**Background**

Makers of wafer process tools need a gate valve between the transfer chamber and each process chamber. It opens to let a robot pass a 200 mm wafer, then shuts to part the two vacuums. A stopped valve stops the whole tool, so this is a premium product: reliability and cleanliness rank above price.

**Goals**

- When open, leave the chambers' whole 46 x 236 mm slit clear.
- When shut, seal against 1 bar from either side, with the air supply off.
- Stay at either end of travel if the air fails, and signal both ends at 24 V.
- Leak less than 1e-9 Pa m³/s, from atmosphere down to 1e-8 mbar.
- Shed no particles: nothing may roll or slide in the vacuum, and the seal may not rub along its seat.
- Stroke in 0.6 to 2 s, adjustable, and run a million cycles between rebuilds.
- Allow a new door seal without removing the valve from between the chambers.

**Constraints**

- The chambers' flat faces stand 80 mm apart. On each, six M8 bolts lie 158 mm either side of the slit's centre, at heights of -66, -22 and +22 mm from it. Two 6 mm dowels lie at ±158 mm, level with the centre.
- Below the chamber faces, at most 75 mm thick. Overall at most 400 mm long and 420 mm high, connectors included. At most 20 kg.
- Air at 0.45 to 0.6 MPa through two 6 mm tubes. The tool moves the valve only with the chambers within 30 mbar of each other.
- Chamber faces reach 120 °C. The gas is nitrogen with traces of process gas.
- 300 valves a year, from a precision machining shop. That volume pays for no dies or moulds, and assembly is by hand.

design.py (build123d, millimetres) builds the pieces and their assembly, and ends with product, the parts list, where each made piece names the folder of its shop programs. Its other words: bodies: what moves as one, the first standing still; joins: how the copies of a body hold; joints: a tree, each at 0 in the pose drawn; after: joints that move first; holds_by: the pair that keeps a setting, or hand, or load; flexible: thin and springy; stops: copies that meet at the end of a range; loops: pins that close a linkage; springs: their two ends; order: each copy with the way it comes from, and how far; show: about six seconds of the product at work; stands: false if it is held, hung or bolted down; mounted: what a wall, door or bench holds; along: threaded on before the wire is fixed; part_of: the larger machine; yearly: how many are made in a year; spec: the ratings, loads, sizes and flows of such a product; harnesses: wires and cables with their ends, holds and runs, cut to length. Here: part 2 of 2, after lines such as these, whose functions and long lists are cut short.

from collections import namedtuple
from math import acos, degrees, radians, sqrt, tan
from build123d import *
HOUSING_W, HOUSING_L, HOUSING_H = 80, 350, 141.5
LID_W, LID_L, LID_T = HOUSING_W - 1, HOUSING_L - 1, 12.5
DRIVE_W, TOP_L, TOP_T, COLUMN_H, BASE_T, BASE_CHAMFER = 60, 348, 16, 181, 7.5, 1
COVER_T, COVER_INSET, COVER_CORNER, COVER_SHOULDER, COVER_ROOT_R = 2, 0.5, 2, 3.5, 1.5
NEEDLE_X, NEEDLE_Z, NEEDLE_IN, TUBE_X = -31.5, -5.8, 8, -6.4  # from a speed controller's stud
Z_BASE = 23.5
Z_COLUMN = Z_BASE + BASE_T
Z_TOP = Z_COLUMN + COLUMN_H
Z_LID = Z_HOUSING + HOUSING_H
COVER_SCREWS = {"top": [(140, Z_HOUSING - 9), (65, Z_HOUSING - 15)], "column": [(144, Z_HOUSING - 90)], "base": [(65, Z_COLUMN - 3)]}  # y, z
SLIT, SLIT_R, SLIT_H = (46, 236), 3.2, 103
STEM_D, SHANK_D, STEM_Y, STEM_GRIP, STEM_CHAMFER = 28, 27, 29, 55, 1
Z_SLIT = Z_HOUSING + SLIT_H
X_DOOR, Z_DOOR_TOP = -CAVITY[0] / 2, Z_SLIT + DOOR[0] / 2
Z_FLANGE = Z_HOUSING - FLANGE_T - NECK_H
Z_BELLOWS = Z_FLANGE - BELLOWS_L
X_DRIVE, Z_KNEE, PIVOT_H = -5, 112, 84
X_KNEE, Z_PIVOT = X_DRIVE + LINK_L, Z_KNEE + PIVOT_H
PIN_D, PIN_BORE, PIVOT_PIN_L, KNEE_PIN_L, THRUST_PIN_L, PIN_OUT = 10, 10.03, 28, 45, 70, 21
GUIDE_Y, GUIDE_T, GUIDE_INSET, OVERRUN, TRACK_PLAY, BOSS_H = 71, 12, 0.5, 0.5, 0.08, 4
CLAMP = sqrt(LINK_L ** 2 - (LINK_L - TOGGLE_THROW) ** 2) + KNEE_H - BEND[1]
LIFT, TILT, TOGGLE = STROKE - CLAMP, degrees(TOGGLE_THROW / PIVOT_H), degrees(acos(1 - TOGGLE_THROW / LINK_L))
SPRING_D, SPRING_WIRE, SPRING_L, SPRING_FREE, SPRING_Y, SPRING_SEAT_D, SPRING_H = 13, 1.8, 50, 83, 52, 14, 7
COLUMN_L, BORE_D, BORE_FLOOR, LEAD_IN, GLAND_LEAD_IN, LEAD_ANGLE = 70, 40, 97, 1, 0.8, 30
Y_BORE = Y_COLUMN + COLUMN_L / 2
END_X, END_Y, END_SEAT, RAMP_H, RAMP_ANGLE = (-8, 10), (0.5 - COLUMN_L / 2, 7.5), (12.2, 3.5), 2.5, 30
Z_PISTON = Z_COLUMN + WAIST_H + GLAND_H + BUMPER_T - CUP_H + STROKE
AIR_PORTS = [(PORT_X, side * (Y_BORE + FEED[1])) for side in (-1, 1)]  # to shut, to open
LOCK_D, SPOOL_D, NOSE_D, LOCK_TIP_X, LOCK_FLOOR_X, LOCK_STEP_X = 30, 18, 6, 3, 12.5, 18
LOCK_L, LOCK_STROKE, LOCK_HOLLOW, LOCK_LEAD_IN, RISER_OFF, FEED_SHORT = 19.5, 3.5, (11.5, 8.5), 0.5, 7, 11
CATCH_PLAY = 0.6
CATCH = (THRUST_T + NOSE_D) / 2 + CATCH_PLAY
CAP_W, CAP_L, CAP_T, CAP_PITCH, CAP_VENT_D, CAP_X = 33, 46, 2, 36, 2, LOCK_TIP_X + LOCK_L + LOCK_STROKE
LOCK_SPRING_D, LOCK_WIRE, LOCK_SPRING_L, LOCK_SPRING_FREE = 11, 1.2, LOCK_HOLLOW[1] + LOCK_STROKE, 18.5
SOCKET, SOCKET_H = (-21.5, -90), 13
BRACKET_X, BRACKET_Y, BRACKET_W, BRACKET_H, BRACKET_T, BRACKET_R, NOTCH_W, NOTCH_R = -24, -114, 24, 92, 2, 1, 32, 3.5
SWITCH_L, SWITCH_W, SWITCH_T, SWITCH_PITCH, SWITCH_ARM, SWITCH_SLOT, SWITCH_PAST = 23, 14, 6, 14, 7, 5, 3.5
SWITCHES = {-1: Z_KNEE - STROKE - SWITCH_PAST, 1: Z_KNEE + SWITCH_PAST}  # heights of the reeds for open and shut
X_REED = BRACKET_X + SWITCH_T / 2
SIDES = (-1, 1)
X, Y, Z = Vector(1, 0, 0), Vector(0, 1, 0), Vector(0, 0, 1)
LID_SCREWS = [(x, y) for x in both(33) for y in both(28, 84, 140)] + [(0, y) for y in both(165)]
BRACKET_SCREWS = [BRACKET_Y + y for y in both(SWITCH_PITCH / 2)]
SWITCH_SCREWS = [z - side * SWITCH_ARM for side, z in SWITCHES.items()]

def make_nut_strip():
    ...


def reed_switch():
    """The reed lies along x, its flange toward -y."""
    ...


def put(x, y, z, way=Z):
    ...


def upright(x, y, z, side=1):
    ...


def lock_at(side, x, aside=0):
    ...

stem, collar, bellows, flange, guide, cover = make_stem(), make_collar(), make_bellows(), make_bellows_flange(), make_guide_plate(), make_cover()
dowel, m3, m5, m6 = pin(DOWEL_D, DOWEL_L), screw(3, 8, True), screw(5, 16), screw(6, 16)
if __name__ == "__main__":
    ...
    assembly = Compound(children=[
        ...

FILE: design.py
        *[put(BRACKET_X - BRACKET_T, y, Z_BASE + BASE_T / 2, -X) * m3 for y in BRACKET_SCREWS],  # Bracket screw
        *[upright(BRACKET_X, BRACKET_Y, z, side) * reed_switch() for side, z in SWITCHES.items()],  # Reed switch
        *[upright(X_REED, BRACKET_Y, z) * make_nut_strip() for z in SWITCH_SCREWS],  # Nut strip
        *[put(BRACKET_X - BRACKET_T, y, z, -X) * m3 for z in SWITCH_SCREWS for y in BRACKET_SCREWS],  # Switch screw
        *[upright(x, 0, Z_BASE) * cover for x in (-DRIVE_W / 2 - COVER_T, DRIVE_W / 2)],  # Cover
        *[put(side * (DRIVE_W / 2 + COVER_T), end * y, z, side * X) * m3 for side in SIDES for row in COVER_SCREWS.values() for y, z in row for end in SIDES],  # Cover screw
    ])


def copies(name, last=2, first=1):
    return [f"{name}-{n}" for n in range(first, last + 1)]


def pairs(*names):
    return [copy for name in names for copy in copies(name)]


def step(names, way, travel):
    return {"put": [names] if isinstance(names, str) else names, "from": way, "travel": travel}


def made(material, finish, *names):
    return {name: {"folder": name.lower().replace(" ", "_"), "material": material, "finish": finish} for name in names}


def stainless(name):
    return {"bought": name, "material": "stainless steel 316", "finish": "stainless steel"}


def seal(name):
    return {"bought": name, "material": "rubber FKM", "finish": "black rubber"}


def thread(male, d, pitch, start, end):
    return {"male": male, "d": d, "pitch": pitch, "from": [0, 0, start], "to": [0, 0, end]}


def stem_steps(n):
    return {"group": f"stem {n}", "steps": [
        {"put": [f"Stem-{n}"]}, step(f"Collar-{n}", -Z, 65), step(f"Bellows-{n}", Z, 170), step(f"Bellows flange-{n}", Z, 150)]}


def column_steps(n, side, column):
    return [
        {"group": f"gland {n}", "steps": [{"put": [f"Gland-{n}"]}, step(f"Gland seal-{n}", -Z, 10), step(f"Rod seal-{n}", Z, 10)]},
        {"group": f"piston {n}", "steps": [
            {"put": [f"Piston-{n}"]}, step([f"Piston seal-{n}", f"Bumper-{n + 2}"], -Z, 12), step([f"Guide band-{n}", f"Bumper-{n}"], Z, 12),
            step(f"Piston rod-{n}", -Z, 15), step(f"Piston screw-{n}", Z, 25)]},
        {"group": f"column {n}", "steps": [
            {"put": [column]}, step(f"@gland {n}", Z, 95), step(f"Rod end-{n}", -X, 45), step(f"@piston {n}", Z, 100), step(f"Rod screw-{n}", -Z, 100),
            step(copies("Guide dowel", 2 * n, 2 * n - 1), -side * Y, 15), step(f"Guide plate-{n}", -side * Y, 15),
            step(copies("Guide screw", 4 * n, 4 * n - 3), -side * Y, 25)]},
        {"group": f"lock {n}", "steps": [{"put": [f"Lock pin-{n}"]}, step([f"Nose seal-{n}", f"Spool seal-{n}"], -X, 15), step(f"Lock seal-{n}", X, 10)]}]


COLUMNS = [(1, -1, "Front column-1"), (2, 1, "Rear column-1")]
ROLLERS = [(f"{name}-{first + n}", body, (x, side * (GUIDE_Y + GUIDE_T / 2), z)) for n, side, _ in COLUMNS for name, first, body, x, z in (
    ("Track roller", 2, "drive", X_DRIVE, Z_KNEE), ("Branch roller", 0, "gate", X_KNEE, Z_KNEE))]
THROTTLE = "all-metal meter-out speed controller M5, swivel for 6 mm tube, FKM seals, 1 MPa, 150 C"
FREED = {"lock 2": LOCK_STROKE}
UNLOCKED = {"lock 1": LOCK_STROKE, **FREED}  # the throttled exhaust keeps the other pin back; without it the ramp does
RAMP_AT = LIFT - 2 * CATCH + CATCH_PLAY  # where the sinking rod end reaches the front lock

product = {
    "name": "Rectangular vacuum gate valve, 46 x 236",
    "yearly": 300,
    "pieces": {
        **made("aluminium 6061-T6", "aluminium", "Housing", "Lid", "Door", "Top block", "Front column", "Rear column", "Piston", "Bottom plate", "Foot"),
        **made("aluminium 7075-T6", "aluminium", "Lever", "Thrust plate"),
        **made("aluminium 5052-H32", "aluminium", "Cover", "Switch bracket", "Lock cap"),
        **made("stainless steel 316L", "stainless steel", "Stem", "Collar", "Bellows flange"),
        **made("stainless steel 17-4PH", "stainless steel", "Bellows"),
        **made("stainless steel 440C", "stainless steel", "Guide plate", "Lock pin", "Branch roller"),
        **made("stainless steel 17-4PH", "stainless steel", "Rod end", "Piston rod"),  # bar bought aged, H1025
        **made("stainless steel 304", "stainless steel", "Nut strip"),
        **made("bronze CuAl10", "bronze", "Link plate"),
        **made("bronze CuSn12", "bronze", "Gland"),
        **made("spring steel", "steel", "Lift spring", "Lock spring"),
        **made("rubber FKM", "black rubber", "Bumper"),  # 90 Shore A sheet, cut by water jet
        "Door seal": seal("FKM O-ring AS568-262, 177.39 x 3.53, 70 Shore A"), "Port seal": seal("FKM O-ring AS568-263, 183.74 x 3.53"),
        "Lid seal": seal("FKM O-ring 214 x 3"), "Head seal": seal("FKM O-ring 51 x 2"), "Spool seal": seal("FKM one-way U-cup lip seal 14 x 18 x 2"),
        **{f"{name} seal": seal(f"ORING {size}") for name, size in (
            ("Flange", "42x3"), ("Piston", "35x3"), ("Gland", "15.5x1.5"), ("Rod", "11.5x2"), ("Nose", "4x1"), ("Lock", "27x1.5"), ("Air", "10x1.5"))},
        **{f"{name} screw": stainless(f"ISO4762 {size}") for name, size in (
            ("Lid", "M5x16"), ("Stem", "M8x16"), ("Mount", "M8x20"), ("Flange", "M5x30"), ("Column", "M6x20"), ("Guide", "M5x20"),
            ("Piston", "M6x16"), ("Base", "M4x12"), ("Foot", "M5x25"))},
        **{f"{name} screw": stainless("ISO7380 M3x8") for name in ("Cover", "Bracket", "Switch", "Lock")},
        "Rod screw": {"bought": "ISO7380 M6x20", "material": "bolt steel 23MnB4", "finish": "blackened steel"},  # class 10.9
        "Door screw": {**stainless("vented socket cap screw M8 x 40, A4, silver-plated"), "threads": [thread(True, 8, 1.25, 0, -40)]},
        "Safety washer": stainless("serrated safety washer 8.4 x 13 x 0.8, A4"),
        "Gallery plug": stainless("ISO4026 M4x5"), "Top dowel": {"bought": "ISO2338 6x20"}, "Guide dowel": {"bought": "ISO2338 8x22"},
        **{f"{name} pin": {"bought": f"hardened dowel pin ISO 8734 10 x {length}", "material": "bearing steel 100Cr6", "finish": "steel"}
           for name, length in (("Pivot", PIVOT_PIN_L), ("Knee", KNEE_PIN_L), ("Thrust", THRUST_PIN_L))},
        "Track roller": {"bought": "needle support roller RSTO 6, 10 x 19 x 9.8", "material": "bearing steel 100Cr6", "finish": "steel", "grams": 13},
        "Needle cage": {"bought": "needle roller and cage assembly K 10 x 13 x 13", "material": "bearing steel 100Cr6", "finish": "steel", "grams": 2},
        "Thrust washer": {"bought": "polymer thrust washer 10 x 18 x 1.5", "material": "PA6-GF30", "finish": "dark grey plastic"},
        "Guide band": {"bought": "split PTFE guide band 40 x 37 x 2.5", "material": "PTFE", "finish": "brown plastic", "flexible": True},
        "Magnet": {"bought": "SmCo disc magnet 5 x 3, 250 C", "material": "magnet SmCo", "finish": "nickel"},
        "Reed switch": {"bought": "flange reed sensor 23 x 14 x 6, 24 V 0.5 A, 150 C, with leads", "finish": "black plastic", "grams": 4},
        **dict.fromkeys(("Speed controller", "Rear speed controller"), {"bought": THROTTLE, "finish": "aluminium", "grams": 16, "threads": [
            thread(True, 5, 0.8, 0, 3.5), {"male": False, "d": 4, "pitch": 0.7, "from": [NEEDLE_X, 0, NEEDLE_Z], "to": [NEEDLE_X + NEEDLE_IN + 2, 0, NEEDLE_Z]}]}),
        "Needle": {"bought": THROTTLE, "finish": "nickel", "grams": 2, "threads": [thread(True, 4, 0.7, 0, NEEDLE_IN)]},
        "Signal socket": {"bought": "round panel socket, 4 pins, 24 V 2 A, 125 C", "finish": "nickel", "grams": 8,
                          "threads": [thread(True, 12, 1, 0, BASE_T), thread(True, 10, 0.75, -3, -9)]},
        "Signal plug": {"bought": "round cable plug with boot, 4 pins, 125 C", "finish": "white plastic", "grams": 7, "threads": [thread(False, 10, 0.75, 20.5, 13)]}},  # its cable is the tool's
    "bodies": {
        "frame": [],
        "drive": ["Thrust plate-1", "Magnet-1", *copies("Bumper", 4), *copies("Thrust washer", 8, 5),
                  *pairs("Thrust pin", "Rod end", "Rod screw", "Piston rod", "Piston", "Piston screw", "Piston seal", "Guide band")],
        "link": copies("Link plate"),
        "pivot": copies("Track roller"),  # each of the two turns by itself on its pin
        "gate": ["Lever-1", "Door-1", "Door seal-1", *copies("Stem screw", 4), *copies("Thrust washer", 4),
                 *pairs("Stem", "Collar", "Door screw", "Safety washer", "Pivot pin", "Knee pin")],
        **{f"lock {n}": [f"Lock pin-{n}", f"Nose seal-{n}", f"Spool seal-{n}", f"Lock seal-{n}"] for n in (1, 2)},
        **{roller.lower(): [roller] for roller in copies("Track roller", 4, 3)},
        **{f"branch roller-{n}": [f"Branch roller-{n}", f"Needle cage-{n}"] for n in (1, 2)}},
    "joins": [
        ["Magnet-1", "Rod end-1", "glue"], *[[dowel, "Top block-1", "press"] for dowel in copies("Top dowel", 6)],
        *[[plug, "Bottom plate-1", "glue"] for plug in copies("Gallery plug")],  # thread sealant
        *[[ring, "Housing-1", "snap"] for ring in copies("Port seal")], ["Door seal-1", "Door-1", "snap"],  # behind the dovetails' lips
        *[join for n, _, column in COLUMNS for join in (
            [f"Collar-{n}", f"Stem-{n}", "weld"], [f"Bellows-{n}", f"Bellows flange-{n}", "weld"],  # by laser, as is the lower rim to the collar
            [f"Pivot pin-{n}", "Lever-1", "press"], [f"Knee pin-{n}", "Lever-1", "press"], [f"Thrust pin-{n}", "Thrust plate-1", "press"],
            [f"Gland-{n}", column, "press"], [f"Guide dowel-{2 * n - 1}", column, "press"], [f"Guide dowel-{2 * n}", column, "press"],
            [f"Piston rod-{n}", f"Piston-{n}", "glue"],  # anaerobic sealant keeps the joint airtight
            *[[f"{name} screw-{n}", f"{into}-{n}", "glue"] for name, into in (("Piston", "Piston rod"), ("Rod", "Piston rod"), ("Stem", "Stem"))],  # thread locker
            [f"Stem screw-{n + 2}", f"Stem-{n}", "glue"], [f"Bumper-{n}", f"Piston-{n}", "snap"], [f"Bumper-{n + 2}", f"Piston-{n}", "snap"])]],
    "joints": [  # the drive slides in the frame, in one stroke that first frees the door and then sinks it; split into clamp and lift
        {"name": "lift", "type": "slide", "on": "frame", "moves": "pivot", "at": [X_DRIVE, 0, Z_PIVOT], "axis": -Z, "range": [0, LIFT],
         "after": {**UNLOCKED, "clamp": CLAMP}, "holds_by": ["Lock pin-1", "Rod end-1"]},  # when open; when shut, the lift springs and lock 2
        {"name": "clamp", "type": "slide", "on": "pivot", "moves": "drive", "at": [X_DRIVE, 0, Z_KNEE], "axis": -Z, "range": [0, CLAMP],
         "after": FREED, "holds_by": ["Lock pin-2", "Rod end-2"]},
        {"name": "tilt", "type": "hinge", "on": "pivot", "moves": "gate", "at": [X_DRIVE, 0, Z_PIVOT], "axis": Y, "range": [0, TILT], "after": FREED},
        {"name": "toggle", "type": "hinge", "on": "drive", "moves": "link", "at": [X_DRIVE, 0, Z_KNEE], "axis": -Y, "range": [0, TOGGLE], "after": FREED},
        *[{"name": f"lock {n}", "type": "slide", "on": "frame", "moves": f"lock {n}", "at": lock_at(side, LOCK_FLOOR_X), "axis": X,
           "range": [0, LOCK_STROKE]} for n, side, _ in COLUMNS],
        *[{"name": roller.lower(), "type": "hinge", "on": body, "moves": roller.lower(), "at": at, "axis": Y} for roller, body, at in ROLLERS]],
    "loops": [{"between": ["link", "gate"], "at": [X_KNEE, 0, Z_KNEE], "axis": Y}],
    "stops": [
        {"joint": "clamp", "at": 0, "between": ["Bumper-1", "Top block-1"]}, {"joint": "lift", "at": LIFT, "between": ["Bumper-3", "Gland-1"]},
        {"joint": "tilt", "at": 0, "between": ["Door-1", "Housing-1"]},
        {"joint": "clamp", "at": CLAMP, "between": ["Branch roller-1", "Guide plate-1"]}, {"joint": "lift", "at": 0, "between": ["Track roller-1", "Guide plate-1"]},
        *[{"joint": f"lock {n}", "at": at, "between": [f"Lock pin-{n}", other]} for n, _, column in COLUMNS
          for at, other in ((0, column), (LOCK_STROKE, f"Lock cap-{n}"))]],
    "springs": [spring for n, side, _ in COLUMNS for spring in (
        {"copy": f"Bellows-{n}", "from": ["gate", [0, side * STEM_Y, Z_BELLOWS]], "to": ["frame", [0, side * STEM_Y, Z_FLANGE]]},
        {"copy": f"Lift spring-{n}", "from": ["drive", [X_DRIVE, side * SPRING_Y, Z_KNEE + SPRING_H]],
         "to": ["gate", [X_DRIVE, side * SPRING_Y, Z_KNEE + SPRING_H + SPRING_L]]},
        {"copy": f"Lock spring-{n}", "from": [f"lock {n}", lock_at(side, CAP_X - LOCK_SPRING_L)], "to": ["frame", lock_at(side, CAP_X)]})],
    "order": [
        stem_steps(1), stem_steps(2), *[group for column in COLUMNS for group in column_steps(*column)],
        {"put": ["Lever-1"]}, *[step([f"Pivot pin-{n}", f"Knee pin-{n}"], side * Y, 60) for n, side, _ in COLUMNS],
        step(copies("Lift spring"), -Z, 75), step("Thrust plate-1", -Z, 30),
        *[step(names, side * Y, 70) for n, side, _ in COLUMNS for names in (
            f"Thrust pin-{n}", f"Link plate-{n}", [f"Thrust washer-{n}", f"Thrust washer-{n + 4}", f"Needle cage-{n}"],
            [f"Track roller-{n}", f"Track roller-{n + 2}", f"Branch roller-{n}"], [f"Thrust washer-{n + 2}", f"Thrust washer-{n + 6}"], f"@column {n}")],
        step("Magnet-1", -X, 25), step("@lock 1", X, 35), step("@lock 2", X, 35), step(copies("Lock spring"), X, 25),
        step(copies("Lock cap"), X, 10), step(copies("Lock screw", 4), X, 15),
        {"group": "top", "steps": [{"put": ["Top block-1"]}, step(copies("Top dowel"), Z, 15), step([*copies("Top dowel", 6, 3), *copies("Head seal")], -Z, 20)]},
        step("@top", Z, 25), step(copies("Column screw", 8), Z, 35),
        step("@stem 1", Z, 105), step("@stem 2", Z, 105),
        {"group": "base", "steps": [
            {"put": ["Bottom plate-1"]}, step(copies("Gallery plug"), Y, 10),
            step(["Signal socket-1", "Speed controller-1", "Rear speed controller-1", *copies("Needle")], -Z, 15),
            step("Switch bracket-1", -X, 10), step(copies("Bracket screw"), -X, 15), step(copies("Reed switch"), X, 60), step(copies("Nut strip"), X, 60),
            step(copies("Switch screw", 4), -X, 15)]},
        step(copies("Air seal", 6), -Z, 10), step("@base", -Z, 100), step([*copies("Base screw"), *copies("Foot", 4)], -Z, 30), step(copies("Foot screw", 4), -Z, 35),
        step(copies("Flange seal"), Z, 135), step("Housing-1", Z, 135), step(copies("Mount screw", 4), -Z, 35),
        {"put": copies("Flange screw", 3), "path": [[0, 0, -31], [-20, 0, 0]]}, {"put": copies("Flange screw", 6, 4), "path": [[0, 0, -31], [20, 0, 0]]},
        {"group": "door", "steps": [{"put": ["Door-1"]}, step("Door seal-1", -X, 10)]},
        step("@door", Z, 80), step(copies("Safety washer"), Z, 20), step(copies("Door screw"), Z, 60),
        step(copies("Stem screw"), -X, 35), step(copies("Stem screw", 4, 3), X, 35),
        step("Lid seal-1", Z, 10), step("Lid-1", Z, 10), step(copies("Lid screw", len(LID_SCREWS)), Z, 25),
        *[step(names, side * X, 15) for n, side, _ in COLUMNS for names in ([f"Port seal-{n}", f"Cover-{n}"], copies("Cover screw", 8 * n, 8 * n - 7))],
        step("Signal plug-1", -Z, 15)],
    "harnesses": [{
        "name": "Position switches", "after": "Switch screw-4",
        "ends": {"socket": {"on": "Signal socket-1", "by": "solder", "at": [*SOCKET, Z_BASE + SOCKET_H], "out": Z, "row": X, "pitch": 2},
                 **{end: {"on": f"Reed switch-{n}", "by": "lead", "at": [X_REED, BRACKET_Y + SWITCH_L / 2, SWITCHES[side]], "out": Y, "row": X, "pitch": 1.5}
                    for end, n, side in (("open", 1, -1), ("shut", 2, 1))}},
        "holds": {"tie": {"tie": "Switch bracket-1", "at": [BRACKET_X + 1.2, BRACKET_SCREWS[1], Z_COLUMN + 44], "along": Z}},  # ETFE, 150 C
        "runs": [["shut", 49, "tie", 43, [BRACKET_X, SOCKET[1] - 8, Z_COLUMN + 25], "socket"], ["open", 24, "socket"]],
        "wires": [[f"{end.upper()}{lead}", f"{end}.{lead}", f"socket.{first + lead}", f"AWG26 PTFE {colour}", 0.02]
                  for end, first, colours in (("open", 0, ("brown", "blue")), ("shut", 2, ("black", "white"))) for lead, colour in enumerate(colours, 1)]}],
    "show": [{"move": move, "seconds": seconds, "steady": True} for move, seconds in (
        (FREED, 0.3), ({"clamp": CLAMP}, 0.6), ({"lift": RAMP_AT}, 0.8),  # opening air frees the rear lock, and only then reaches the pistons
        ({"lift": RAMP_AT + RAMP_H / tan(radians(RAMP_ANGLE)), "lock 1": X_DRIVE + END_X[1] - LOCK_TIP_X}, 0.1), ({"lift": LIFT}, 0.5), ({"lock 1": 0}, 0.5),
        ({"lock 1": LOCK_STROKE}, 0.5), ({"lift": 0}, 1.4), ({"clamp": 0}, 0.6), ({"lock 2": 0}, 0.3), ({"lock 1": 0}, 0.3))],
    "stands": False, "mounted": ["Housing-1"], "part_of": "wafer process tool",
    "spec": {
        "size": [HOUSING_W, HOUSING_L, Z_LID + LID_T], "grams": 17000, "wafer": 200, "mbar": 1e-8, "bar": 6, "volts": 24,
        "range_c": [15, 120], "bake_c": 120,  # the drive follows the housing to 117 C at its head and 105 C at its foot: FKM seals and PFPE grease throughout
        "mates": [["Housing-1", "slit 200", [side * HOUSING_W / 2, 0, Z_SLIT], side * X] for side in SIDES],
        "work": [{"drive": "clamp", "by": "fluid", "out": "tilt", "travel": TILT, "newtons": 2500 * (Z_SLIT - Z_PIVOT), "rated": 1030}],
        "loads": [{"on": "Door-1", "newtons": 2700, "way": X, "at": [X_DOOR, 0, Z_SLIT]}, {"in": "Front column-1", "bar": 6}, {"in": "Rear column-1", "bar": 6}],
        "flows": [{"of": "nitrogen", "bar": 1, "in": [-HOUSING_W / 2 + 5, 0, Z_SLIT], "out": [HOUSING_W / 2 - 5, 0, Z_SLIT], "bore": SLIT[0],
                   "open": {**UNLOCKED, "clamp": CLAMP, "lift": LIFT}, "shut": {"clamp": 0, "lift": 0}},
                  *[{"of": "air", "bar": 6, "in": [*port, Z_BASE], "out": [X_DRIVE + BORE_D / 2 - 4, -side * Y_BORE, z], "bore": 2,
                     "open": {f"lock {n}": LOCK_STROKE}, "shut": {f"lock {n}": 0}}
                    for (n, side, _), port, z in zip(COLUMNS, AIR_PORTS, (Z_PISTON - 10, Z_TOP + 2))]],
        "vacuum": ["Housing-1", "Lid-1", "Door-1", *pairs("Stem", "Collar", "Bellows", "Bellows flange")], "meets": ["N2", "Ar"]}}
